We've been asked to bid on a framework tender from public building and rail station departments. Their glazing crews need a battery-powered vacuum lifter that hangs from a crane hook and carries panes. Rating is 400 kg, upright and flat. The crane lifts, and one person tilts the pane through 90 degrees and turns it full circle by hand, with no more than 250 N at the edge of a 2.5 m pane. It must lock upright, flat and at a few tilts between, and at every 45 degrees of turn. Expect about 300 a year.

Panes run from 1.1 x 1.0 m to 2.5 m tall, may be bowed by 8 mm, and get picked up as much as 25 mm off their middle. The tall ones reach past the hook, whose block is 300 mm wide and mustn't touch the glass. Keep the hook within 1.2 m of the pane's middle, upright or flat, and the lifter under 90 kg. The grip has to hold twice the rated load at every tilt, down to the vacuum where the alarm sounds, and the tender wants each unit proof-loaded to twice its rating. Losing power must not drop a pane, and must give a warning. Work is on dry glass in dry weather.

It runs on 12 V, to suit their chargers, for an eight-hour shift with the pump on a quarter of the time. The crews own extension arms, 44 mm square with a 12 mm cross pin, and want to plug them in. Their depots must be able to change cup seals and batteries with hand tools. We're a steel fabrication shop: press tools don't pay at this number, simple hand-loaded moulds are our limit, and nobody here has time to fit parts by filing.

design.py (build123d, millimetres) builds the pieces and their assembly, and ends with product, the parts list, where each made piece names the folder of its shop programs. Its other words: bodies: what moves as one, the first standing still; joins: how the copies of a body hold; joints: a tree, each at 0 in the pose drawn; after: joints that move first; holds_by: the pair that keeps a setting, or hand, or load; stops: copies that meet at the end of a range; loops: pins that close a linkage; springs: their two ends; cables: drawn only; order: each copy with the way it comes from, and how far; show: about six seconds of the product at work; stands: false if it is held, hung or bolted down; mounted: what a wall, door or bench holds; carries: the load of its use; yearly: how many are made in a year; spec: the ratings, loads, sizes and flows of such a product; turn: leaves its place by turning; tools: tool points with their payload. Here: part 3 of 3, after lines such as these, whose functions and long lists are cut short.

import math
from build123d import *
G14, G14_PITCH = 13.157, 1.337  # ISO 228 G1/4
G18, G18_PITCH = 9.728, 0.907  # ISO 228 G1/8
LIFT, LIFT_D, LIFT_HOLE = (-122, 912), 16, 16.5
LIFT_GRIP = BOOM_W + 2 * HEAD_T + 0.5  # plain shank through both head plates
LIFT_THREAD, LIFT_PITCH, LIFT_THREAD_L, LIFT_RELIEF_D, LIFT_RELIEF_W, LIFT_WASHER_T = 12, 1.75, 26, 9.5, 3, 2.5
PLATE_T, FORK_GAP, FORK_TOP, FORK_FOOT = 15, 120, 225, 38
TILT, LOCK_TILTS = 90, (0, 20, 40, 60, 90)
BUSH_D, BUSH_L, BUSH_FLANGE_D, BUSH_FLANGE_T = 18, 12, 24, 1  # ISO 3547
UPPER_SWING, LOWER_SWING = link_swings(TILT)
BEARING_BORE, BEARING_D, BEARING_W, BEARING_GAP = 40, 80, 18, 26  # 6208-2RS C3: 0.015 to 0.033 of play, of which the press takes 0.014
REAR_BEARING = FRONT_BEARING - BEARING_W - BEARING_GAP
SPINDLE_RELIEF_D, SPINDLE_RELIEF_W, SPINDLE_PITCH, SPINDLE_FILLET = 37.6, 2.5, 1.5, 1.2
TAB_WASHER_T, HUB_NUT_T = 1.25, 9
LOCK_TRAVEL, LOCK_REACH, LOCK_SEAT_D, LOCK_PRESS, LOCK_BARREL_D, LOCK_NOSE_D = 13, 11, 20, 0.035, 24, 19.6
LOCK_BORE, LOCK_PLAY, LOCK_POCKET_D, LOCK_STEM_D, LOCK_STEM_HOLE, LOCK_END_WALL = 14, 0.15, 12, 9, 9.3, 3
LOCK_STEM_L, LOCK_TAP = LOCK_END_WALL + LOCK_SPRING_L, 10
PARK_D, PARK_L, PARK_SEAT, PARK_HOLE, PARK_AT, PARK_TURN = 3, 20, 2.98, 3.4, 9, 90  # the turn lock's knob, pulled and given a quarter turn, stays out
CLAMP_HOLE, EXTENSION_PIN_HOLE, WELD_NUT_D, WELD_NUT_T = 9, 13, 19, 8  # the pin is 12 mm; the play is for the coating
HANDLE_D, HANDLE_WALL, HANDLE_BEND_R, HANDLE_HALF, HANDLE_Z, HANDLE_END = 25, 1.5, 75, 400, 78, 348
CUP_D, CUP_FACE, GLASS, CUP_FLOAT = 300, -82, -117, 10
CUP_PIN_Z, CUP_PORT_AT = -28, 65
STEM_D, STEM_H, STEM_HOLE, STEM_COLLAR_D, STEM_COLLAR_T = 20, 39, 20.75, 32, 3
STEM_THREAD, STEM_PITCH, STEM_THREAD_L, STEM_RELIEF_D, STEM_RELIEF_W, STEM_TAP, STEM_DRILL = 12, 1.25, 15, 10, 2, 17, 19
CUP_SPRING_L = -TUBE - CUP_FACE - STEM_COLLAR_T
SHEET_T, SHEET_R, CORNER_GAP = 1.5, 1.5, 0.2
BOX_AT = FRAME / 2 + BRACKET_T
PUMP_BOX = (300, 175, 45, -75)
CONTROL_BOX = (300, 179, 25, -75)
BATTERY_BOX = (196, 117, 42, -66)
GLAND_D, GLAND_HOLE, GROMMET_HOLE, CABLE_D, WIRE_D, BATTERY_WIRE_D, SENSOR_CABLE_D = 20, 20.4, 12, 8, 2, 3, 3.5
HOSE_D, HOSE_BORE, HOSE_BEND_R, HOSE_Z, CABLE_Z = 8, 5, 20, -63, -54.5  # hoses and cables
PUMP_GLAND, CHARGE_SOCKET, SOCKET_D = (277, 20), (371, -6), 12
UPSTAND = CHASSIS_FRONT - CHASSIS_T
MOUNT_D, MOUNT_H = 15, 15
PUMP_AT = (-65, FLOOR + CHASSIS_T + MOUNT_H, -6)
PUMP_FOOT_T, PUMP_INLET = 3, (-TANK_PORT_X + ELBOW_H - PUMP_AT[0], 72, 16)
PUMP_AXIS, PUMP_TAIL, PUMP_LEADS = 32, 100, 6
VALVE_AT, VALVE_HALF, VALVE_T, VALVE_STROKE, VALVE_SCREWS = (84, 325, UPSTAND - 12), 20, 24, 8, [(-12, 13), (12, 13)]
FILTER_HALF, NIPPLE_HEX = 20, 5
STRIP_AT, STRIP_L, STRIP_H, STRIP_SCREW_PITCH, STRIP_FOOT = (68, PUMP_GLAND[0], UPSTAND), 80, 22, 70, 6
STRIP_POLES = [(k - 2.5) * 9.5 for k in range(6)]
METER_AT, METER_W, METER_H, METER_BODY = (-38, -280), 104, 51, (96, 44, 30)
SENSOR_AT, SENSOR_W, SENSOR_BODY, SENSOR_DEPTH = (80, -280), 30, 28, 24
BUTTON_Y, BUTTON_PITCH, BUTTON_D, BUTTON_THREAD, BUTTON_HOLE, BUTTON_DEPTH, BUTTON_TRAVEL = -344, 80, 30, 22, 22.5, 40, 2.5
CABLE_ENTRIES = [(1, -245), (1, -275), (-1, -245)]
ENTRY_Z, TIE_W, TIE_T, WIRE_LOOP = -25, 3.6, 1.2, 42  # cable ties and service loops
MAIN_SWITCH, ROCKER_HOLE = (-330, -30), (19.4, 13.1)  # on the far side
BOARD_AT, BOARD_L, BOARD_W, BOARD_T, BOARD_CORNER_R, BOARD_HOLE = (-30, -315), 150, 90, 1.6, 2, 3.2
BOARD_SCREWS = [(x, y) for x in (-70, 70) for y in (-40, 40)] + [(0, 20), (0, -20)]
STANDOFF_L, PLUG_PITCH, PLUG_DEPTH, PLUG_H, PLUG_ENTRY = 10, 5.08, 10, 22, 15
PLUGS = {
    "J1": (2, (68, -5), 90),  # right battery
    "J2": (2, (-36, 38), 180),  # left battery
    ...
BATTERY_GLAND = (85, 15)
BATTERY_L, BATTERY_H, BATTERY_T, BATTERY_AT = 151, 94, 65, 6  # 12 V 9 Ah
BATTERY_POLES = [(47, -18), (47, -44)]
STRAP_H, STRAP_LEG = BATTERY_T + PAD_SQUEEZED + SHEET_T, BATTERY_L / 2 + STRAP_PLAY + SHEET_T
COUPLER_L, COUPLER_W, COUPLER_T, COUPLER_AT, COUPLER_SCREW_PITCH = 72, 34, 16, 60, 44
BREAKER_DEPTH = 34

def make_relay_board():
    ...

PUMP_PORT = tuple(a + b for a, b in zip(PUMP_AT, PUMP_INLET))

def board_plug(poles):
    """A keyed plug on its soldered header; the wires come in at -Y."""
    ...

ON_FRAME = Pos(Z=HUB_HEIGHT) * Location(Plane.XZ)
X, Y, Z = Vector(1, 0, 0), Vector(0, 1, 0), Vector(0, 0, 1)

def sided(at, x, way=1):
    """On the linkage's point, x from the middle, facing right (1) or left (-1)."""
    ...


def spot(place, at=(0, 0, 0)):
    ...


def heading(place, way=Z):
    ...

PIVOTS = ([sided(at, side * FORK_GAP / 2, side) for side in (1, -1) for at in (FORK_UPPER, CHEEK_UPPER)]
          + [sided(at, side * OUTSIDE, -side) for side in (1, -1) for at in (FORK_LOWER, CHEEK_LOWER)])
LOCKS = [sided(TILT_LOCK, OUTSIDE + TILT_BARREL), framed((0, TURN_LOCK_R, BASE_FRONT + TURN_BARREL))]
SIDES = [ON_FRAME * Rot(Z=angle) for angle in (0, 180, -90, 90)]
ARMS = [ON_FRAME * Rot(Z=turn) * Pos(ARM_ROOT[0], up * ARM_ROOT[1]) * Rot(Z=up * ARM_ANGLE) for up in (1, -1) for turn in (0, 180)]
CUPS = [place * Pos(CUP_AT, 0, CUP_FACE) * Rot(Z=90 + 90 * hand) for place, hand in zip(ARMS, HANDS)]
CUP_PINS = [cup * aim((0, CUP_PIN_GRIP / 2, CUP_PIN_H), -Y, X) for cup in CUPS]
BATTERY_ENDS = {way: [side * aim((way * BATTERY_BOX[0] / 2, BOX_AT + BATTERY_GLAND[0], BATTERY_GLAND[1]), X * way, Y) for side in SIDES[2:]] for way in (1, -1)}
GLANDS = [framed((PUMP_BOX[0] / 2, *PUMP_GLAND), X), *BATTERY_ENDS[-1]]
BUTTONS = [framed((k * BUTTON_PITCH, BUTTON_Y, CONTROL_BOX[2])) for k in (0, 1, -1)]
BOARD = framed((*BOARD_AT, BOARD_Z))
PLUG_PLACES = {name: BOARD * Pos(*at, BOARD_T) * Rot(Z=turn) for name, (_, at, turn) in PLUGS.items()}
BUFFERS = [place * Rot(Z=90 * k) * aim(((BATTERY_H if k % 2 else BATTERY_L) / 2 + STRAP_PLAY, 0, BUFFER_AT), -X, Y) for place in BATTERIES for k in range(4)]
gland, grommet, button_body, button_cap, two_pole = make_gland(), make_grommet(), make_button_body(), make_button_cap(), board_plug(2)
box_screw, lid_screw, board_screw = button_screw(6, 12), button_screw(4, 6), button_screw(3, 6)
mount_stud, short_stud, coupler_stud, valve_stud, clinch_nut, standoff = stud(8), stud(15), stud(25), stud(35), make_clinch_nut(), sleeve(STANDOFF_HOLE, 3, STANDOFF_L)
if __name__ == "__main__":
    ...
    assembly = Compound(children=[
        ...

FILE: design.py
        *[BOARD * Pos(*at, -STANDOFF_L) * standoff for at in BOARD_SCREWS],  # Standoff
        BOARD * make_relay_board(),  # Relay board-1
        *[BOARD * Pos(*at, BOARD_T) * board_screw for at in BOARD_SCREWS],  # Board screw
        *[PLUG_PLACES[name] * two_pole for name in PLUGS if PLUGS[name][0] == 2],  # Two-pole plug
        PLUG_PLACES["J6"] * board_plug(4),  # Four-pole plug-1
        PLUG_PLACES["J4"] * board_plug(6),  # Six-pole plug-1
    ])

# ---------------------------------------------------------------- product

YELLOW, ZINC, STEEL = "#f2c81e paint", "zinc steel", "structural steel S355"
RATED_KG = 400


def copies(name, *numbers):
    return [f"{name}-{n}" for n in numbers]


def first(name, count):
    return copies(name, *range(1, count + 1))


def made(name, material, finish, **more):
    return name, {"folder": name.lower().replace(" ", "_"), "material": material, "finish": finish, **more}


def bought(name, what, finish=None, material=None, grams=None, threads=None, **more):
    facts = {"bought": what, "finish": finish, "material": material, "grams": grams, "threads": threads, **more}
    return name, {key: value for key, value in facts.items() if value is not None}


def thread(male, d, pitch, start, end):
    point = lambda p: [0, 0, p] if isinstance(p, (int, float)) else list(p)
    return {"male": male, "d": d, "pitch": pitch, "from": point(start), "to": point(end)}


def quarter_port(at, way):
    return thread(False, G14, G14_PITCH, at, (at[0] + 10 * way, *at[1:]))


def lead(place, points, d, finish):
    """A cable along a line with corners of three diameters' radius."""
    corners = [Vector(p) for p in points]
    ways = [(b - a).normalized() for a, b in zip(corners, corners[1:])]
    stations = [(corners[0], ways[0])]
    for corner, before, after in zip(corners[1:], ways, ways[1:]):
        turn = math.radians(before.get_angle(after))
        radius = 3.2 * d
        reach, bulge = radius * math.tan(turn / 2), radius / math.cos(turn / 2) - radius
        stations += [(corner - before * reach, before), (corner + (after - before).normalized() * bulge, (before + after).normalized()), (corner + after * reach, after)]
    stations.append((corners[-1], ways[-1]))
    return {"d": d, "finish": finish, "through": [["frame", spot(place, p), heading(place, way)] for p, way in stations]}


def entry(plug):
    """Where a wire enters a plug of the board, in frame coordinates."""
    return (ON_FRAME.inverse() * PLUG_PLACES[plug] * Pos(0, -PLUG_DEPTH / 2, PLUG_ENTRY)).position


def looped(plug, device, pole, way, side):
    """From a plug to the terminal of a device on the panel, by a loop that lets the lid and its board come out."""
    start, end = entry(plug) + X * pole, Vector(*device, CONTROL_BOX[2] - BUTTON_DEPTH) - X * pole
    out, lane, turn = start + Y * way * 12, end.Z - 15 - side * pole, device[0] + side * WIRE_LOOP
    return [start, out, (out.X, out.Y, lane), (turn, out.Y, lane), (turn, end.Y, lane), (end.X, end.Y, lane), end]


def switch_lead(pole):
    start = entry("J3") + Y * pole
    x, (y, z) = start.X - 14 + pole, MAIN_SWITCH
    return [start, (x, start.Y, start.Z), (x, y + WIRE_LOOP, start.Z), (x, y + WIRE_LOOP, z), (x, y - pole, z), (17 - CONTROL_BOX[0] / 2, y - pole, z)]


def sensor_lead():
    start, x, z = entry("J6"), SENSOR_AT[0] - 11, ENTRY_Z
    corners = [(start.X + 13, start.Y), (x - WIRE_LOOP - 7, start.Y), (x - WIRE_LOOP - 7, start.Y - 24), (x, start.Y - 24), (x, start.Y)]
    return [start, start + X * 13, *((*at, z) for at in corners), (x, start.Y, CONTROL_BOX[2] - SENSOR_DEPTH)]


def bowed(side, y, plug):
    """From a grommet forward in a bow, and back to a plug on the board's upper edge."""
    end, wall = entry(plug), side * CONTROL_BOX[0] / 2
    return [(wall - side * 20, y, ENTRY_Z), (wall - side * 45, y, ENTRY_Z + 30), (end.X, y, ENTRY_Z + 30), (end.X, y, end.Z), end]


POLES = [(PLUG_PITCH / 2, "red plastic"), (-PLUG_PITCH / 2, "black plastic")]
LOOP_Y = -BOX_AT - CONTROL_BOX[1] + 20
STRIP_TOP = UPSTAND - STRIP_H + 2
STRIP_X = [STRIP_AT[0] + x for x in STRIP_POLES]


def into_control_box(side, lane, y):
    return [(side * lane, y - 5, CABLE_Z), (side * (CONTROL_BOX[0] / 2 + 18), y, ENTRY_Z)]


def battery_cable(up):
    """Out of the gland and behind the frame."""
    out, z = BOX_AT + BATTERY_GLAND[0], BATTERY_GLAND[1]
    points = [(out, BATTERY_BOX[0] / 2 - 10, z), (out, 160, z), (252, 150, CABLE_Z)]
    return [(up * x, up * y, z) for x, y, z in points]


def battery_leads(place):
    """Battery to coupler; then, by loops that let the lid and its battery come out, coupler to breaker to cable, and coupler to cable."""
    end, mid, high = COUPLER_L / 2, BATTERY_BOX[3] + STRAP_H + COUPLER_T / 2, BATTERY_BOX[2] - 8
    red, black, pole, (out, level) = COUPLER_AT + 9, COUPLER_AT - 9, BATTERY_AT + BATTERY_H + 4, BATTERY_GLAND
    gland, breaker, rise = 10 - BATTERY_BOX[0] / 2, BATTERY_BOX[0] / 2 - BREAKER_DEPTH, -end - 14
    (x, plus), (_, minus) = [(x, BATTERY_BOX[3] + BATTERY_T + z + 5) for x, z in BATTERY_POLES]
    wires = [
        ("red", [(end, red, mid), (x, red, mid), (x, pole, mid), (x, pole, plus)]),
        ("black", [(end, black, mid), (x + 10, black, mid), (x + 10, pole + 7, mid), (x + 10, pole + 7, minus + 18), (x, pole, minus + 6), (x, pole, minus)]),
        ("red", [(-end, red, mid), (rise, red, mid), (rise, red, high), (rise, pole, high), (end - 6, pole, high), (end - 6, out - 4, high), (x, out - 4, level + 5), (breaker, out - 4, level + 5)]),
        ("red", [(breaker, out + 5, level + 5), (rise - 10, out + 5, level + 5), (gland, out + 1.2, level + 1.2)]),
        ("black", [(-end, black, mid), (rise, black, mid), (rise, black, high), (rise, 15, high), (rise - 22, 15, high), (rise - 22, out - 1.2, high),
                   (rise - 22, out - 1.2, level - 1.2), (gland, out - 1.2, level - 1.2)]),
    ]
    return [lead(place * Pos(Y=BOX_AT), points, BATTERY_WIRE_D, f"{colour} plastic") for colour, points in wires]


def put(what, way=None, travel=60, **more):
    step = {"put": [what] if isinstance(what, str) else what, **more}
    return step if way is None else {**step, "from": [round(v, 4) for v in way], "travel": travel}


def group(name, *steps):
    return {"group": name, "steps": list(steps)}


def each(names, places, way, travel=40):
    return [put(name, heading(place, way), travel) for name, place in zip(names, places)]


FRONT, BACK, UP, DOWN, RIGHT, LEFT = -Y, Y, Z, -Z, X, -X
RAILS = ["Top rail-1", "Bottom rail-1", "Side rail-1", "Side rail-2"]
ARM_NAMES = ["Rising arm-1", "Rising arm-2", "Falling arm-1", "Falling arm-2"]
BOXES = ["Pump box-1", "Control box-1", "Battery box-1", "Battery box-2"]
BRACKETS = ["Pump bracket-1", "Control bracket-1", "Battery bracket-1", "Battery bracket-2"]
LINKS = ["Upper link-1", "Upper link-2", "Lock link-1", "Lower link-1"]
LINK_BODIES = ["right upper link", "left upper link", "lock link", "lower link"]
PIN_PLATES = ["Right fork plate-1", "Right cheek-1", "Left fork plate-1", "Left cheek-1"] * 2
CUP_HOSES = ["Upper hose-1", "Lower hose-2", "Lower hose-1", "Upper hose-2"]
CUP_UNIONS = copies("Small union", 1, 4, 3, 2)
FOUR = range(1, 5)
HOSE = dict(finish="black plastic", material="TPU", flexible=True, tube=HOSE_D)
VALVE = "3/2 bistable impulse solenoid vacuum valve G1/4 12 V 6 W, direct acting, two windings"
BUTTON_THREADS = [thread(True, BUTTON_THREAD, 1, 0, -14)]


def weld_box(k, *inside):
    """A box with its bracket, what is welded inside it, and its lid tabs."""
    return [put(BOXES[k]), put(BRACKETS[k], heading(SIDES[k], -Y), 20), *inside, put(copies("Lid tab", *range(4 * k + 1, 4 * k + 5)), BACK, 20)]


def fit_gland(k):
    return [put(f"Gland-{k + 1}", heading(GLANDS[k]), 20), put(f"Gland nut-{k + 1}", path=[heading(GLANDS[k], -22 * Z), [0, 130, 0]])]


def fit_lock(n, name, *knob):
    way = heading(LOCKS[n - 1])
    back = [-v for v in way]
    return group(f"{name.lower()} lock", put(f"{name} sleeve-1"), put(f"Lock spring-{n}", back, 110), put(f"{name} plunger-1", back, 120),
                 *knob, put(f"Knob screw-{n}", way, 20))


def fit_battery(n):
    k = n + 1
    return [
        group(f"battery box {n}", *weld_box(k, put(copies("Battery ledge", 2 * n - 1, 2 * n), BACK, 70)), *fit_gland(n),
              put(f"Breaker-{n}", heading(BATTERY_ENDS[1][n - 1], -Z), 15), put(f"Socket nut-{k}", heading(BATTERY_ENDS[1][n - 1]), 15)),
        put(f"@battery box {n}", heading(SIDES[k], Y), 60),
        group(f"strap {n}", put(f"Battery strap-{n}"), put(copies("Coupler stud", 2 * n - 1, 2 * n), BACK, 30), put(f"Battery pad-{n}", BACK, 70),
              *each(copies("Battery buffer", *range(4 * n - 3, 4 * n + 1)), BUFFERS[4 * n - 4:], Z, 10),
              put(f"Battery coupler-{n}", FRONT, 30), put(copies("Lock nut", 11 + 2 * n, 12 + 2 * n), FRONT, 15)),
        group(f"battery {n}", put(f"Battery lid-{n}"), put(copies("Short stud", 2 * n + 1, 2 * n + 2), BACK, 20), put(f"Battery-{n}", FRONT, 20),
              put(f"@strap {n}", FRONT, 80), put(copies("Lock nut", 7 + 2 * n, 8 + 2 * n), FRONT, 15)),
        put(f"@battery {n}", BACK, 110),
    ]

def fit_cup(n):
    return [
        group(f"cup {n}", put(f"Cup plate-{n}"), put([f"Friction ring-{n}", f"Support ring-{n}"], BACK, 20), put(f"Cup seal-{n}", BACK, 40), put(f"Cup stem-{n}", FRONT, 100), put(f"Elbow-{n}", FRONT, 40), put(f"Cup spring-{n}", FRONT, 90)),
        put(f"@cup {n}", BACK, 70), put(f"Cup pin-{n}", heading(CUP_PINS[n - 1], -Z), 90), put(f"Cup clip-{n}", heading(CUP_PINS[n - 1], -X), 20),
    ]


def pivot(k):
    return {"at": spot(PIVOTS[k], (0, 0, 1.5 * PLATE_T + BUSH_FLANGE_T)), "axis": [1, 0, 0]}


TILT_RANGE = round(TILT + UPPER_SWING, 2)  # the carrier's turn on the upper link when the pane lies flat

product = {
    "name": "Four-cup vacuum lifter for glass, 400 kg",
    "yearly": 300,
    "pieces": dict([
        *(made(name, STEEL, YELLOW) for name in (
            "Boom", "Boom cap", "Head plate", "Fork spacer", "Right fork plate", "Left fork plate", "Upper link", "Lower link", "Lock link",
            "Right cheek", "Left cheek", "Carrier base", "Face plate", "Hub housing", "Top rail", "Bottom rail", "Side rail", "Rising arm", "Falling arm")),
        *(made(name, "mild steel S235", YELLOW) for name in (
            "Screw boss", "Port boss", "Hose guide", "Post", "Handle", "Peg", "Pump bracket", "Control bracket", "Battery bracket", "Lid tab")),
        *(made(name, "steel DC01", YELLOW) for name in ("Pump box", "Control box", "Battery box", "Pump lid", "Control lid", "Battery lid", "Battery ledge")),
        *(made(name, "steel DC01", ZINC) for name in ("Pump chassis", "Battery strap")),
        *(made(name, STEEL, "blackened steel") for name in ("Front spacer", "Inner spacer", "Outer spacer")),
        *(made(name, "steel C45", ZINC) for name in ("Shackle spacer", "Tilt sleeve", "Turn sleeve", "Cup pin")),
        *(made(name, "alloy steel 42CrMo4", "blackened steel") for name in ("Spindle", "Tilt plunger", "Turn plunger")),
        *(made(name, "aluminium 6061-T6", "aluminium") for name in ("Hub cap", "Knob", "Manifold")),
        *(made(name, "stainless steel 304", "stainless steel") for name in ("Lock spring", "Cup spring")),
        made("Pivot pin", "alloy steel 42CrMo4", YELLOW),
        made("Lifting bolt", "alloy steel 42CrMo4", ZINC, threads=[thread(True, LIFT_THREAD, LIFT_PITCH, -LIFT_GRIP - LIFT_RELIEF_W, -LIFT_GRIP - LIFT_THREAD_L)]),
        made("Cup plate", "aluminium A356", "aluminium", threads=[thread(False, STEM_THREAD, STEM_PITCH, 0, -STEM_TAP)]),
        made("Cup stem", "steel C45", ZINC, threads=[thread(True, STEM_THREAD, STEM_PITCH, -STEM_RELIEF_W, -STEM_THREAD_L)]),
        *(made(name, "rubber NBR", "black rubber") for name in ("Cup seal", "Friction ring", "Support ring")),
        *(made(name, "foam", "black foam") for name in ("Battery pad", "Battery buffer")),
        made("Relay board", "FR4", "green plastic"),
        made("Tilt knob", "aluminium 6061-T6", "aluminium"),
        bought("Shackle", "bow shackle 2 t, 13 mm, for a 16 mm bolt", ZINC, "steel", 300),
        bought("Lifting washer", "ISO7089 M12"),
        bought("Lifting nut", "ISO7040 M12"),
        bought("Split pin", "split pin ISO 1234 3.2 x 22", ZINC, "steel", 0.7, flexible=True),
        bought("Link bush", "flanged wrapped plain bush ISO 3547, PTFE-lined bronze, 16 x 18 x 12", "bronze", "phosphor bronze", 7),
        bought("Shim", "shim washer DIN 988 16 x 22 x 1", "yellow zinc steel", "steel", 1.4),
        bought("Circlip", "circlip DIN 471 16 x 1", "yellow zinc steel", "spring steel", 1, flexible=True),
        bought("Stop dowel", "hardened dowel pin ISO 8734 12 m6 x 30", YELLOW, "steel", 27),
        bought("Spindle screw", "ISO4762 M6x20"),
        bought("Bearing inner ring", "ball bearing 6208-2RS C3 40 x 80 x 18", "steel", "bearing steel 100Cr6", 120),
        bought("Bearing outer ring", "ball bearing 6208-2RS C3 40 x 80 x 18", "steel", "bearing steel 100Cr6", 250),
        bought("Tab washer", "tab washer MB8 DIN 5406", "steel", "steel", 12),
        bought("Hub nut", "slotted lock nut KM8 M40 x 1.5", "steel", "steel", 85, [thread(False, BEARING_BORE, SPINDLE_PITCH, 0, HUB_NUT_T)]),
        bought("Hub screw", "ISO4762 M5x16"),
        bought("Park pin", "ISO2338 3x20"),
        bought("Knob screw", "ISO10642 M5x16", "blackened steel"),
        bought("Weld nut", "round weld nut M8, 19 x 8", YELLOW, "mild steel S235", 15, [thread(False, 8, 1.25, 0, WELD_NUT_T)]),
        bought("Handle plug", "ribbed tube end plug 25", "#f2c81e plastic", "LDPE", 2, flexible=True),
        bought("Cup clip", "DIN6799 10"),
        bought("Box screw", "ISO7380 M6x12", "blackened steel"),
        bought("Lid screw", "ISO7380 M4x6"),
        bought("Board screw", "ISO7380 M3x6"),
        bought("Floor screw", "ISO4762 M5x8", ZINC),
        bought("Clinch nut", "CLINCH M5"),
        bought("Standoff", "STANDOFF M3x10"),
        bought("Mount stud", "STUD M4x8"),
        bought("Short stud", "STUD M4x15"),
        bought("Coupler stud", "STUD M4x25"),
        bought("Valve stud", "STUD M4x35"),
        bought("Lock nut", "ISO10511 M4"),
        bought("Pump mount", "rubber buffer mount 15 x 15, M4 male and female", "black rubber", "rubber NR", 8, [thread(False, 4, 0.7, 0, 7), thread(True, 4, 0.7, MOUNT_H, MOUNT_H + 10)]),
        bought("Pump", "oil-free diaphragm vacuum pump 12 V 60 W, 30 l/min, -85 kPa, with silencer", "aluminium", "aluminium", 1300, [quarter_port(PUMP_INLET, 1)]),
        bought("Release valve", VALVE, "aluminium", "aluminium", 180,
               [quarter_port((-VALVE_HALF, 0, 0), 1), quarter_port((VALVE_HALF, -VALVE_STROKE, 0), -1)]),
        bought("Valve spool", VALVE, "stainless steel", "stainless steel 430", 15),
        bought("Filter", "in-line vacuum filter G1/4, 40 micron, with screw-on bowl", "grey plastic", "PC", 70, [quarter_port((side * FILTER_HALF, 0, 0), -side) for side in (1, -1)]),
        bought("Nipple", "hexagon nipple R1/4 with thread sealant", "brass", "brass", 18, [thread(True, G14, G14_PITCH, 0, -8), thread(True, G14, G14_PITCH, NIPPLE_HEX, NIPPLE_HEX + 8)]),
        bought("Elbow", "push-in swivel elbow R1/4 x 8 with thread sealant", "nickel", "brass", 25, [thread(True, G14, G14_PITCH, 0, -7)]),
        bought("Small union", "push-in straight fitting R1/8 x 8 with thread sealant", "nickel", "brass", 14, [thread(True, G18, G18_PITCH, 0, -6.5)]),
        bought("Tank union", "push-in straight fitting R1/4 x 8 with thread sealant", "nickel", "brass", 22, [thread(True, G14, G14_PITCH, 0, -6.5)]),
        bought("Check valve", "push-in check valve R1/4 x 8 for vacuum, with thread sealant", "nickel", "brass", 40, [thread(True, G14, G14_PITCH, 0, -6.5)]),
        bought("Gallery plug", "blanking plug G1/8 with sealing ring", "nickel", "brass", 6, [thread(True, G18, G18_PITCH, 0, -6)]),
        bought("Drain plug", "blanking plug G1/4 with sealing ring", "nickel", "brass", 12, [thread(True, G14, G14_PITCH, 0, -8)]),
        *(bought(name, "polyurethane vacuum hose 8 x 5, cut to length", **HOSE) for name in ("Upper hose", "Lower hose", "Sensor hose", "Filter hose", "Tank hose", "Pump hose")),
        bought("Gland", "cable gland M20 x 1.5 for 6 to 12 mm", "light grey plastic", "PA6", 14, [thread(True, GLAND_D, 1.5, 0, -8)]),
        bought("Gland nut", "gland lock nut M20 x 1.5", "light grey plastic", "PA6", 2, [thread(False, GLAND_D, 1.5, 0, 4)]),
        bought("Grommet", "rubber grommet 8 x 12 x 1.5", "black rubber", "rubber EPDM", 1),
        bought("Cable tie", "cable tie 100 x 3.6, cut off", "black plastic", "PA6", 0.3, flexible=True),
        bought("Charge socket", "two-pole charging socket GX12, 12 V 5 A", "nickel", "zinc", 8, [thread(True, SOCKET_D, 1, 0, -12)]),
        bought("Breaker", "push-to-reset thermal circuit breaker (fuse) 10 A 32 V", "light grey plastic", "bakelite", 16, [thread(True, SOCKET_D, 1, -SHEET_T, 5)]),
        bought("Socket nut", "panel nut M12 x 1", "nickel", "brass", 1.4, [thread(False, SOCKET_D, 1, 0, 3)]),
        bought("Battery", "sealed lead-acid battery 12 V 9 Ah, 151 x 65 x 94", "dark grey plastic", "ABS", 2650),
        bought("Battery coupler", "two-pole battery connector 50 A, mated pair", "red plastic", "PC", 60),
        bought("Terminal strip", "six-pole barrier terminal strip 15 A", "black plastic", "PA6", 45),
        bought("Battery meter", "panel battery meter 12 V 0.3 W", "#2a2a38 plastic", "ABS", 90),
        bought("Vacuum switch", "digital vacuum switch 30 x 30, G1/8, 12 V, two NPN outputs of 125 mA", "white plastic", "ABS", 45, [thread(False, G18, G18_PITCH, -SENSOR_DEPTH, 8 - SENSOR_DEPTH)]),
        bought("Suction button", "green push button 22 mm, 1 NO, 12 V 5 A, spring return", "aluminium", "aluminium", 30, BUTTON_THREADS),
        bought("Suction cap", "green push button 22 mm, 1 NO, 12 V 5 A, spring return", "#30e050 plastic", "PC", 3),
        bought("Release button", "red push button 22 mm, 1 NO, 12 V 5 A, spring return", "#d81e28 plastic", "PC", 20, BUTTON_THREADS),
        bought("Release cap", "red push button 22 mm, 1 NO, 12 V 5 A, spring return", "#e8303c plastic", "PC", 3),
        bought("Sounder", "flashing buzzer with LED lamp 22 mm, 12 V 0.3 W, working from 6 V", "#d81e28 plastic", "PC", 20, BUTTON_THREADS),
        bought("Button nut", "panel nut M22 x 1", "black plastic", "PA6", 2, [thread(False, BUTTON_THREAD, 1, 0, 4)]),
        bought("Main switch", "snap-in rocker switch 19 x 13, 12 V 16 A", "black plastic", "PA6", 5),
        bought("Two-pole plug", "keyed terminal plug with board header, 2 poles, 5.08 mm, 12 A", "green plastic", "PA6", 5),
        bought("Four-pole plug", "keyed terminal plug with board header, 4 poles, 5.08 mm, 12 A", "green plastic", "PA6", 9),
        bought("Six-pole plug", "keyed terminal plug with board header, 6 poles, 5.08 mm, 12 A", "green plastic", "PA6", 14),
    ]),
    "bodies": {
        "shackle": ["Shackle-1"],
        "boom": ["Boom-1", "Boom cap-1", "Right fork plate-1", "Left fork plate-1", "Lifting bolt-1", "Lifting washer-1", "Lifting nut-1", "Split pin-1",
                 *first("Head plate", 2), *first("Fork spacer", 2), *first("Shackle spacer", 2),
                 *(c for name in ("Pivot pin", "Shim", "Circlip") for c in copies(name, 1, 3, 5, 7))],
        **{body: [name, *copies("Link bush", 2 * k + 1, 2 * k + 2)] for k, (body, name) in enumerate(zip(LINK_BODIES, LINKS))},
        "carrier": ["Carrier base-1", "Right cheek-1", "Left cheek-1", "Spindle-1", "Front spacer-1", "Inner spacer-1", "Tab washer-1", "Hub nut-1", "Tilt sleeve-1", "Turn sleeve-1",
                    *first("Stop dowel", 3), *first("Spindle screw", 4), *first("Bearing inner ring", 2), *first("Lock spring", 2),
                    *(c for name in ("Pivot pin", "Shim", "Circlip") for c in copies(name, 2, 4, 6, 8))],
        "tilt lock": ["Tilt plunger-1", "Tilt knob-1", "Knob screw-1"],
        "turn lock": ["Turn plunger-1", "Knob-1", "Knob screw-2", "Park pin-1"],
        "frame": [*RAILS, *ARM_NAMES, *BOXES, *BRACKETS, *(c for name, count in {
            "Face plate": 1, "Hub housing": 1, "Hub cap": 1, "Hub screw": 4, "Bearing outer ring": 2, "Outer spacer": 1, "Screw boss": 8, "Port boss": 3, "Drain plug": 1, "Hose guide": 4,
            "Weld nut": 4, "Post": 4, "Handle": 1, "Peg": 4, "Handle plug": 2, "Cup spring": 4, "Box screw": 8, "Lid tab": 16, "Pump lid": 1, "Control lid": 1, "Battery lid": 2, "Battery ledge": 4,
            "Lid screw": 16, "Pump chassis": 1, "Clinch nut": 2, "Floor screw": 4, "Mount stud": 4, "Pump mount": 4, "Pump": 1, "Valve stud": 2, "Release valve": 1, "Nipple": 1,
            "Filter": 1, "Short stud": 6, "Terminal strip": 1, "Lock nut": 16, "Manifold": 1, "Gallery plug": 2, "Small union": 7, "Tank union": 1, "Check valve": 1,
            "Upper hose": 2, "Lower hose": 2, "Sensor hose": 1, "Filter hose": 1, "Tank hose": 1, "Pump hose": 1, "Gland": 3, "Gland nut": 3, "Charge socket": 1, "Breaker": 2,
            "Socket nut": 3, "Battery": 2, "Battery pad": 2, "Battery buffer": 8, "Battery strap": 2, "Coupler stud": 4, "Battery coupler": 2, "Battery meter": 1, "Vacuum switch": 1,
            "Suction button": 1, "Release button": 1, "Sounder": 1, "Button nut": 3, "Main switch": 1, "Grommet": 4, "Cable tie": 3, "Standoff": len(BOARD_SCREWS), "Relay board": 1,
            "Board screw": len(BOARD_SCREWS), "Two-pole plug": 7, "Four-pole plug": 1, "Six-pole plug": 1}.items() for c in first(name, count)), *copies("Elbow", 5, 6, 7)],
        **{f"cup {n}": [f"{name}-{n}" for name in ("Cup plate", "Cup seal", "Friction ring", "Support ring", "Cup stem", "Cup pin", "Cup clip", "Elbow")] for n in FOUR},
        "valve spool": ["Valve spool-1"],
        "suction button": ["Suction cap-1"],
        "release button": ["Release cap-1"],
    },
    # Welds are MIG seams; those of the rails and their bosses run all round and are leak-tested. Brackets are spot welded to the boxes.
    # The screws of spindle, hub cap, knobs, boxes and floor, and the cup stems, go in with threadlocker.
    # The plungers' tips and the quadrant are greased. Only the outer ends of the stop dowels are painted, after pressing
    "joins": [
        *([name, "Boom-1", "weld"] for name in ["Boom cap-1", *first("Head plate", 2), *first("Fork spacer", 2)]),
        ["Right fork plate-1", "Fork spacer-1", "weld"], ["Left fork plate-1", "Fork spacer-2", "weld"],
        ["Right cheek-1", "Carrier base-1", "weld"], ["Left cheek-1", "Carrier base-1", "weld"],
        *([f"Pivot pin-{k + 1}", plate, "press"] for k, plate in enumerate(PIN_PLATES)),
        *([f"Link bush-{k + 1}", LINKS[k // 2], "press"] for k in range(8)),
        ["Stop dowel-1", "Right cheek-1", "press"], ["Stop dowel-2", "Left cheek-1", "press"], ["Stop dowel-3", "Left cheek-1", "press"],
        ["Tilt sleeve-1", "Right cheek-1", "press"], ["Turn sleeve-1", "Carrier base-1", "press"],
        ["Park pin-1", "Knob-1", "press"],
        *([f"Bearing outer ring-{n}", "Hub housing-1", "press"] for n in (1, 2)),
        ["Hub housing-1", "Face plate-1", "weld"],
        *([name, "Face plate-1", "weld"] for name in RAILS),
        *([end, side, "weld"] for end in RAILS[:2] for side in RAILS[2:]),
        *([f"Screw boss-{k + 1}", RAILS[k // 2], "weld"] for k in range(8)),
        *([f"Port boss-{n}", "Top rail-1", "weld"] for n in (1, 2)), ["Port boss-3", "Bottom rail-1", "weld"],
        *([f"Hose guide-{k + 1}", RAILS[2 + k // 2], "weld"] for k in range(4)),
        *([name, RAILS[2 + k % 2], "weld"] for k, name in enumerate(ARM_NAMES)),
        *([f"{piece}-{n}", name, "weld"] for n, name in zip(FOUR, ARM_NAMES) for piece in ("Post", "Weld nut")),
        *([f"{piece}-{n}", "Handle-1", "weld"] for n in FOUR for piece in ("Post", "Peg")),
        *([f"Handle plug-{n}", "Handle-1", "press"] for n in (1, 2)),
        *([f"Cup seal-{n}", f"Cup plate-{n}", "snap"] for n in FOUR),  # stretched over the rim into its groove
        *([f"{name} ring-{n}", f"Cup plate-{n}", "glue"] for name in ("Friction", "Support") for n in FOUR),
        *([bracket_name, box, "weld"] for bracket_name, box in zip(BRACKETS, BOXES)),
        *([f"Lid tab-{k + 1}", BOXES[k // 4], "weld"] for k in range(16)),
        *([f"Battery ledge-{k + 1}", BOXES[2 + k // 2], "weld"] for k in range(4)),
        *([name, "Pump chassis-1", "press"] for name in [*first("Clinch nut", 2), *first("Mount stud", 4), *first("Valve stud", 2), *first("Short stud", 2)]),
        *([f"Short stud-{k + 3}", f"Battery lid-{k // 2 + 1}", "press"] for k in range(4)),
        *([f"Coupler stud-{k + 1}", f"Battery strap-{k // 2 + 1}", "press"] for k in range(4)),
        *([f"Battery pad-{n}", f"Battery strap-{n}", "glue"] for n in (1, 2)),
        *([f"Battery buffer-{k + 1}", f"Battery strap-{k // 4 + 1}", "glue"] for k in range(8)),
        *([name, "Control lid-1", "press"] for name in first("Standoff", len(BOARD_SCREWS))),
        *([name, "Control box-1", "snap"] for name in ["Battery meter-1", "Vacuum switch-1", "Main switch-1", *first("Grommet", 4)]),
        # Only each plug's header is soldered; the plug, drawn in one piece with it, pulls off
        *([name, "Relay board-1", "solder"] for name in [*first("Two-pole plug", 7), "Four-pole plug-1", "Six-pole plug-1"]),
        # The hoses are pushed into collets, which let go when pressed; the cups' elbows hold the cup hoses in the same way
        *([hose_name, fitting, "press"] for hose_name, fitting in [
            *zip(CUP_HOSES, CUP_UNIONS), ("Sensor hose-1", "Small union-5"), ("Sensor hose-1", "Small union-7"), ("Filter hose-1", "Small union-6"), ("Filter hose-1", "Elbow-5"),
            ("Tank hose-1", "Elbow-6"), ("Tank hose-1", "Tank union-1"), ("Pump hose-1", "Elbow-7"), ("Pump hose-1", "Check valve-1")]),
    ],
    "joints": [
        # The boom hangs free and keeps the hook clear of a tall pane: an upright one leans 14 degrees at the rated load, the bare lifter 7.
        {"name": "swing", "type": "hinge", "on": "shackle", "moves": "boom", "at": spot(sided(LIFT, 0)), "axis": [1, 0, 0], "holds_by": "load"},
        *({"name": body, "type": "hinge", "on": "boom", "moves": body, **pivot(2 * k)} for k, body in enumerate(LINK_BODIES)),
        # The plungers lock the tilt at each of LOCK_TILTS and the turn at every 45 degrees, and drop in at the next hole. Only the turn lock can be parked.
        # The rated pane pulls toward flat with up to 250 N m, 200 N at its edge, where it is held to ease the plunger and to let it down step by step.
        {"name": "tilt", "type": "hinge", "on": "right upper link", "moves": "carrier", **pivot(1), "axis": [-1, 0, 0], "range": [0, TILT_RANGE],
         "after": {"tilt lock.slide": LOCK_TRAVEL}, "holds_by": ["Tilt plunger-1", "Lock link-1"]},
        {"name": "turn", "type": "hinge", "on": "carrier", "moves": "frame", "at": spot(ON_FRAME, (0, 0, REAR_BEARING + BEARING_GAP / 2)), "axis": [0, 1, 0],
         "after": {"turn lock.slide": LOCK_TRAVEL}, "holds_by": ["Turn plunger-1", "Face plate-1"]},
        *({"name": name, "type": "turn-slide", "on": "carrier", "moves": name, "at": spot(place), "axis": heading(place),
           "range": {"slide": [0, LOCK_TRAVEL], "turn": [-180, 180]}, **pinned}
          for name, place, pinned in zip(("tilt lock", "turn lock"), LOCKS, ({}, {"after": {"turn lock.slide": LOCK_TRAVEL}}))),
        *({"name": f"float {n}", "type": "slide", "on": "frame", "moves": f"cup {n}", "at": spot(place, (0, 0, STEM_H)), "axis": heading(place), "range": [0, CUP_FLOAT]}
          for n, place in zip(FOUR, CUPS)),
        # The valve's magnet keeps the spool at either end, and the buttons' springs return their caps; these lie inside the bought units
        {"name": "release valve", "type": "slide", "on": "frame", "moves": "valve spool", "at": spot(ON_FRAME, VALVE_AT), "axis": [0, 0, 1], "range": [0, VALVE_STROKE],
         "holds_by": ["Release valve-1", "Valve spool-1"]},
        *({"name": f"{name.lower()} button", "type": "slide", "on": "frame", "moves": f"{name.lower()} button", "at": spot(place), "axis": [0, 1, 0], "range": [0, BUTTON_TRAVEL],
           "holds_by": [f"{name} button-1", f"{name} cap-1"]} for name, place in zip(("Suction", "Release"), BUTTONS)),
    ],
    "loops": [{"between": [LINK_BODIES[k], "carrier"], **pivot(2 * k + 1)} for k in (1, 2, 3)],
    "stops": [
        *({"joint": "tilt", "at": at, "between": ["Lock link-1", "Stop dowel-1"]} for at in (0, TILT_RANGE)),
        *({"joint": "tilt", "at": at, "between": ["Lower link-1", f"Stop dowel-{n}"]} for n, at in ((2, 0), (3, TILT_RANGE))),
        *({"joint": f"{name.lower()} lock.slide", "at": at, "between": [moving, f"{name} sleeve-1"]}
          for name, knob in (("Tilt", "Tilt knob-1"), ("Turn", "Knob-1")) for at, moving in ((0, knob), (LOCK_TRAVEL, f"{name} plunger-1"))),
        *({"joint": f"float {n}", "at": at, "between": [f"Cup pin-{n}", name]} for n, name in zip(FOUR, ARM_NAMES) for at in (0, CUP_FLOAT)),
    ],
    "springs": [
        *({"copy": f"Lock spring-{n}", "from": ["carrier", spot(place, (0, 0, -LOCK_END_WALL))], "to": [name, spot(place, (0, 0, -LOCK_STEM_L))]}
          for n, name, place in zip((1, 2), ("tilt lock", "turn lock"), LOCKS)),
        *({"copy": f"Cup spring-{n}", "from": ["frame", spot(place, (0, 0, STEM_COLLAR_T + CUP_SPRING_L))], "to": [f"cup {n}", spot(place, (0, 0, STEM_COLLAR_T))]}
          for n, place in zip(FOUR, CUPS)),
    ],
    # Supply: 12 V from two 9 Ah batteries in parallel. Each goes through its coupler, its 10 A breaker and a 2 x 1.5 mm2 cable to J1 or J2,
    #   then through the main switch (J3) to the pump's 10 A fuse and the controls' 2 A fuse; 6 A at most, and 25 A while the pump starts.
    # Alarm rail, 25 mA: from the batteries ahead of the main switch, or else from the board's own 9 V block.
    # Charge socket: terminal strip, J4, a diode that keeps its pins dead, and a 3 A fuse. The 2 A charger is a separate unit.
    # Suction button (J7): pulses the valve onto the reservoir and sets the latching relay K1. With the release button (J8) it pulls in K3,
    #   which pulses the valve to vent and resets K1. Valve, 0.5 A a winding: J4, 6 x 1 mm2 cable, terminal strip.
    #   Valve and K1 stay as last set, with or without current: a held pane stays held and watched, and a released one stays free.
    # Pump, 5 A: the 30 A relay K2, J4, the same cable. While K1 is set, the vacuum switch's first output (J6) starts it at -74 kPa and stops it at -78.
    # Sounder (J9): sounds while K1 is set and K4 is out. The switch's second output holds K4 in only above 70 kPa of vacuum,
    #   so a weak vacuum, a dead switch, a blown control fuse or a loss of supply all give the alarm, and a routine top-up doesn't.
    # Meter, 25 mA: J5, behind the main switch. The main switch cuts pump and valve; the lifter has no stop button.
    # The red lead of meter, buttons and sounder goes to pin 1 of its plug, which is the plus.
    "cables": [
        lead(ON_FRAME, [(STRIP_AT[0] + 29, *PUMP_GLAND), (207, *PUMP_GLAND), (207, PUMP_GLAND[0], CABLE_Z), (200, 200, CABLE_Z), *into_control_box(1, 200, CABLE_ENTRIES[0][1]),
                        *bowed(*CABLE_ENTRIES[0], "J4")], CABLE_D, "black rubber"),
        lead(ON_FRAME, [*battery_cable(1), (211, 128, CABLE_Z), *into_control_box(1, 211, CABLE_ENTRIES[1][1]),
                        (116, CABLE_ENTRIES[1][1], ENTRY_Z), (130, LOOP_Y, CABLE_Z), (entry("J1").X + 29, LOOP_Y, CABLE_Z), entry("J1") + X * 29, entry("J1")], CABLE_D, "black rubber"),
        lead(ON_FRAME, [*battery_cable(-1), (-200, -185, CABLE_Z), *into_control_box(-1, 200, CABLE_ENTRIES[2][1]),
                        *bowed(*CABLE_ENTRIES[2], "J2")], CABLE_D, "black rubber"),
        *(wire for place in SIDES[2:] for wire in battery_leads(place)),
        *(lead(ON_FRAME, looped(plug, device, way * pole, way, side), WIRE_D, colour) for pole, colour in POLES
          for plug, device, way, side in (("J5", METER_AT, 1, 1), ("J7", (0, BUTTON_Y), -1, -1), ("J8", (BUTTON_PITCH, BUTTON_Y), -1, 1), ("J9", (-BUTTON_PITCH, BUTTON_Y), -1, -1))),
        *(lead(ON_FRAME, switch_lead(pole), BATTERY_WIRE_D, "red plastic") for pole, _ in POLES),
        lead(ON_FRAME, sensor_lead(), SENSOR_CABLE_D, "grey plastic"),
        *(lead(ON_FRAME, [(PUMP_AT[0] + PUMP_TAIL, STRIP_AT[1], z), (x, STRIP_AT[1], z), (x, STRIP_AT[1], STRIP_TOP)], WIRE_D, colour)
          for x, z, (_, colour) in zip(STRIP_X[:2], (PUMP_AT[2] + PUMP_LEADS, PUMP_AT[2] - PUMP_LEADS), POLES)),
        *(lead(ON_FRAME, [(x + 10, VALVE_AT[1] + 36, VALVE_AT[2] - 11), (x + 10, VALVE_AT[1] + 36, 2), (x, STRIP_AT[1], 2), (x, STRIP_AT[1], STRIP_TOP)], WIRE_D, colour)
          for x, colour in zip(STRIP_X[2:5], ("red plastic", "blue plastic", "white plastic"))),
        *(lead(ON_FRAME, [(PUMP_BOX[0] / 2 - 16, CHARGE_SOCKET[0] + pole, CHARGE_SOCKET[1]), (x + 10, CHARGE_SOCKET[0] + pole, CHARGE_SOCKET[1]),
                          (x, STRIP_AT[1] + WIRE_D, CHARGE_SOCKET[1]), (x, STRIP_AT[1] + WIRE_D, STRIP_TOP)], WIRE_D, colour) for x, (pole, colour) in zip((STRIP_X[5], STRIP_X[1]), POLES)),
    ],
    "order": [
        put("Face plate-1"), put("Hub housing-1", BACK, 40), *each(RAILS, SIDES, Y), put(first("Screw boss", 8), FRONT, 25), put(first("Port boss", 2), UP, 20),
        put(["Port boss-3", *first("Hose guide", 4)], BACK, 20), *each(ARM_NAMES, ARMS, X), put(first("Weld nut", 4), FRONT, 20), put(first("Post", 4), FRONT, 20),
        group("handle", put("Handle-1"), put(first("Peg", 4), BACK, 20)), put("@handle", FRONT, 60),
        *(put(f"Handle plug-{n}", Vector(-side, 0, -1).normalized(), 20) for n, side in ((1, 1), (2, -1))),
        put(["Bearing inner ring-1", "Bearing outer ring-1"], BACK, 80), put("Outer spacer-1", BACK, 60), put("Inner spacer-1", BACK, 60),
        put(["Bearing inner ring-2", "Bearing outer ring-2"], BACK, 40),
        put(["Tank union-1", "Check valve-1"], UP, 20), put("Drain plug-1", BACK, 15),
        group("valve", put(["Release valve-1", "Valve spool-1"]), put("Nipple-1", LEFT, 15), put("Filter-1", LEFT, 15), put("Elbow-5", LEFT, 15), put("Elbow-6", RIGHT, 15)),
        group("pump", put("Pump chassis-1"), put(first("Clinch nut", 2), UP, 10), put(first("Mount stud", 4), DOWN, 15), put(first("Valve stud", 2) + first("Short stud", 2), FRONT, 40),
              put("Terminal strip-1", BACK, 30), put(copies("Lock nut", 7, 8), BACK, 15), put(first("Pump mount", 4), UP, 20), put("Pump-1", path=[[0, 0, 12], [0, 100, 0]]),
              put(first("Lock nut", 4), UP, 12), put("Elbow-7", LEFT, 15), put("@valve", BACK, 40), put(copies("Lock nut", 5, 6), BACK, 15)),
        group("manifold", put("Manifold-1"), put("Gallery plug-1", RIGHT, 15), put("Gallery plug-2", LEFT, 15), put("Small union-6", UP, 15)),
        group("pump box", *weld_box(0), *fit_gland(0), put("Charge socket-1", RIGHT, 25), put("Socket nut-1", LEFT, 20), put("@pump", BACK, 130), put(first("Floor screw", 2), DOWN, 15),
              put("@manifold", BACK, 30), put(copies("Floor screw", 3, 4), DOWN, 15), put(first("Small union", 5), DOWN, 15), put("Filter hose-1", in_place="threaded")),
        put("@pump box", UP, 70), put(["Tank hose-1", "Pump hose-1"], in_place="threaded"), put("Pump lid-1", BACK, 20),
        group("control box", *weld_box(1), put(["Battery meter-1", "Vacuum switch-1", "Sounder-1"], FRONT, 50), put(["Suction button-1", "Suction cap-1"], FRONT, 50),
              put(["Release button-1", "Release cap-1"], FRONT, 50), put(first("Button nut", 3), BACK, 50), put("Small union-7", BACK, 15), put("Main switch-1", LEFT, 25),
              put(first("Grommet", 2), RIGHT, 10), put("Grommet-3", LEFT, 10), put("Grommet-4", UP, 10)),
        put("@control box", DOWN, 60), put("Sensor hose-1", in_place="threaded"),
        group("board", put("Relay board-1"), put([*first("Two-pole plug", 7), "Four-pole plug-1", "Six-pole plug-1"], FRONT, 20)),
        group("control lid", put("Control lid-1"), put(first("Standoff", len(BOARD_SCREWS)), BACK, 15), put("@board", FRONT, 20), put(first("Board screw", len(BOARD_SCREWS)), FRONT, 15)),
        put(first("Cable tie", 3), in_place="tied"), put("@control lid", BACK, 50),
        *fit_battery(1), *fit_battery(2), put(first("Box screw", 8), FRONT, 20), put(first("Lid screw", 16), BACK, 15),
        *(step for n in FOUR for step in fit_cup(n)), put(CUP_HOSES, in_place="threaded"),
        group("boom", put("Boom-1"), put("Boom cap-1", UP, 20), put(["Head plate-1", "Fork spacer-1"], RIGHT, 20), put(["Head plate-2", "Fork spacer-2"], LEFT, 20),
              put("Right fork plate-1", RIGHT, 20), put("Left fork plate-1", LEFT, 20), put("Pivot pin-1", LEFT, 40), put("Pivot pin-3", RIGHT, 40)),
        *(group(body, put(name), put(copies("Link bush", 2 * k + 1, 2 * k + 2), heading(PIVOTS[2 * k], -Z), 20)) for k, (body, name) in enumerate(zip(LINK_BODIES, LINKS))),
        fit_lock(1, "Tilt", put("Tilt knob-1", RIGHT, 30)),
        fit_lock(2, "Turn", group("knob", put("Knob-1"), put("Park pin-1", FRONT, 25)), put("@knob", FRONT, 30)),
        group("linkage", put("Carrier base-1"), put("Right cheek-1", RIGHT, 20), put("Left cheek-1", LEFT, 20), put("Pivot pin-2", LEFT, 40), put("Pivot pin-4", RIGHT, 40),
              put("Stop dowel-1", RIGHT, 35), put(copies("Stop dowel", 2, 3), LEFT, 35), put("Spindle-1", FRONT, 120), put(first("Spindle screw", 4), FRONT, 25), put("@turn lock", FRONT, 45),
              put("@lock link", DOWN, 120), put("Pivot pin-6", RIGHT, 40), put("@lower link", DOWN, 120), put("Pivot pin-8", LEFT, 40), put("@tilt lock", RIGHT, 35),
              put("@boom", UP, 120), put("Pivot pin-5", RIGHT, 40), put("Pivot pin-7", LEFT, 40), put("@right upper link", RIGHT, 30), put("@left upper link", LEFT, 30),
              put(copies("Shim", 1, 2, 7, 8), RIGHT, 6), put(copies("Shim", 3, 4, 5, 6), LEFT, 6),
              put(copies("Circlip", 1, 2, 7, 8), RIGHT, 5), put(copies("Circlip", 3, 4, 5, 6), LEFT, 5), put("Front spacer-1", BACK, 100)),
        put("@linkage", FRONT, 120), put("Tab washer-1", BACK, 30), put("Hub nut-1", BACK, 30), put("Hub cap-1", BACK, 30), put(first("Hub screw", 4), BACK, 25),
        put(first("Shackle spacer", 2), UP, 60), put("Shackle-1", UP, 60), put("Lifting bolt-1", RIGHT, 140), put("Lifting washer-1", LEFT, 40), put("Lifting nut-1", LEFT, 40),
        put("Split pin-1", in_place="opened"),
    ],
    "show": [
        {"move": {"suction button": BUTTON_TRAVEL, **{f"float {n}": CUP_FLOAT for n in FOUR}}, "seconds": 0.4},
        {"light": True, "seconds": 0.3},
        {"move": {"suction button": 0, "turn lock.slide": LOCK_TRAVEL, **{f"float {n}": 0 for n in FOUR}}, "seconds": 0.3},
        {"move": {"turn lock.turn": PARK_TURN}, "seconds": 0.2},
        {"move": {"turn": 180}, "seconds": 2},
        {"move": {"turn lock.turn": 0}, "seconds": 0.2},
        {"move": {"turn lock.slide": 0, "tilt lock.slide": LOCK_TRAVEL}, "seconds": 0.3},
        {"move": {"tilt": TILT_RANGE}, "seconds": 2},
        {"move": {"tilt lock.slide": 0}, "seconds": 0.2},
        {"move": {"suction button": BUTTON_TRAVEL, "release button": BUTTON_TRAVEL, "release valve": VALVE_STROKE}, "seconds": 0.3},
        {"move": {"suction button": 0, "release button": 0}, "seconds": 0.2},
    ],
    # At -70 kPa the four cups hold 4.9 times the rated load off a flat pane, and 2.4 times by friction on an upright one.
    # They share one circuit, so on a building site the pane also takes a safety sling. The lifter is for dry weather.
    "tools": [{"on": "Face plate-1", "at": spot(ON_FRAME, (0, 0, GLASS)), "payload_kg": RATED_KG}],
    "carries": [{"on": first("Cup plate", 4), "newtons": round(RATED_KG * 9.81)}],
    "stands": False,
    "mounted": ["Shackle-1"],  # it hangs from the crane's hook
    "spec": {
        "grams": 79000,
        "volts": 12,
        "watts": 67,
        "loads": [
            {"on": "Handle-1", "newtons": 400, "way": [0, 1, 0], "at": spot(ON_FRAME, (0, HANDLE_HALF, HANDLE_Z))},
            {"joint": "turn", "newton_metres": 100},  # the rated pane, 25 mm off its middle
            *({"joint": f"{name}.slide", "newtons": 200} for name in ("tilt lock", "turn lock")),
        ],
        "flows": [{"of": "air", "bar": -0.78, "in": spot(place, (0, CUP_PORT_AT, -5)), "out": spot(ON_FRAME, (PUMP_AT[0] + 42, PUMP_PORT[1], PUMP_AT[2])),
                   "open": {"release valve": 0}, "shut": {"release valve": VALVE_STROKE}, "bore": 4} for place in CUPS],
    },
}
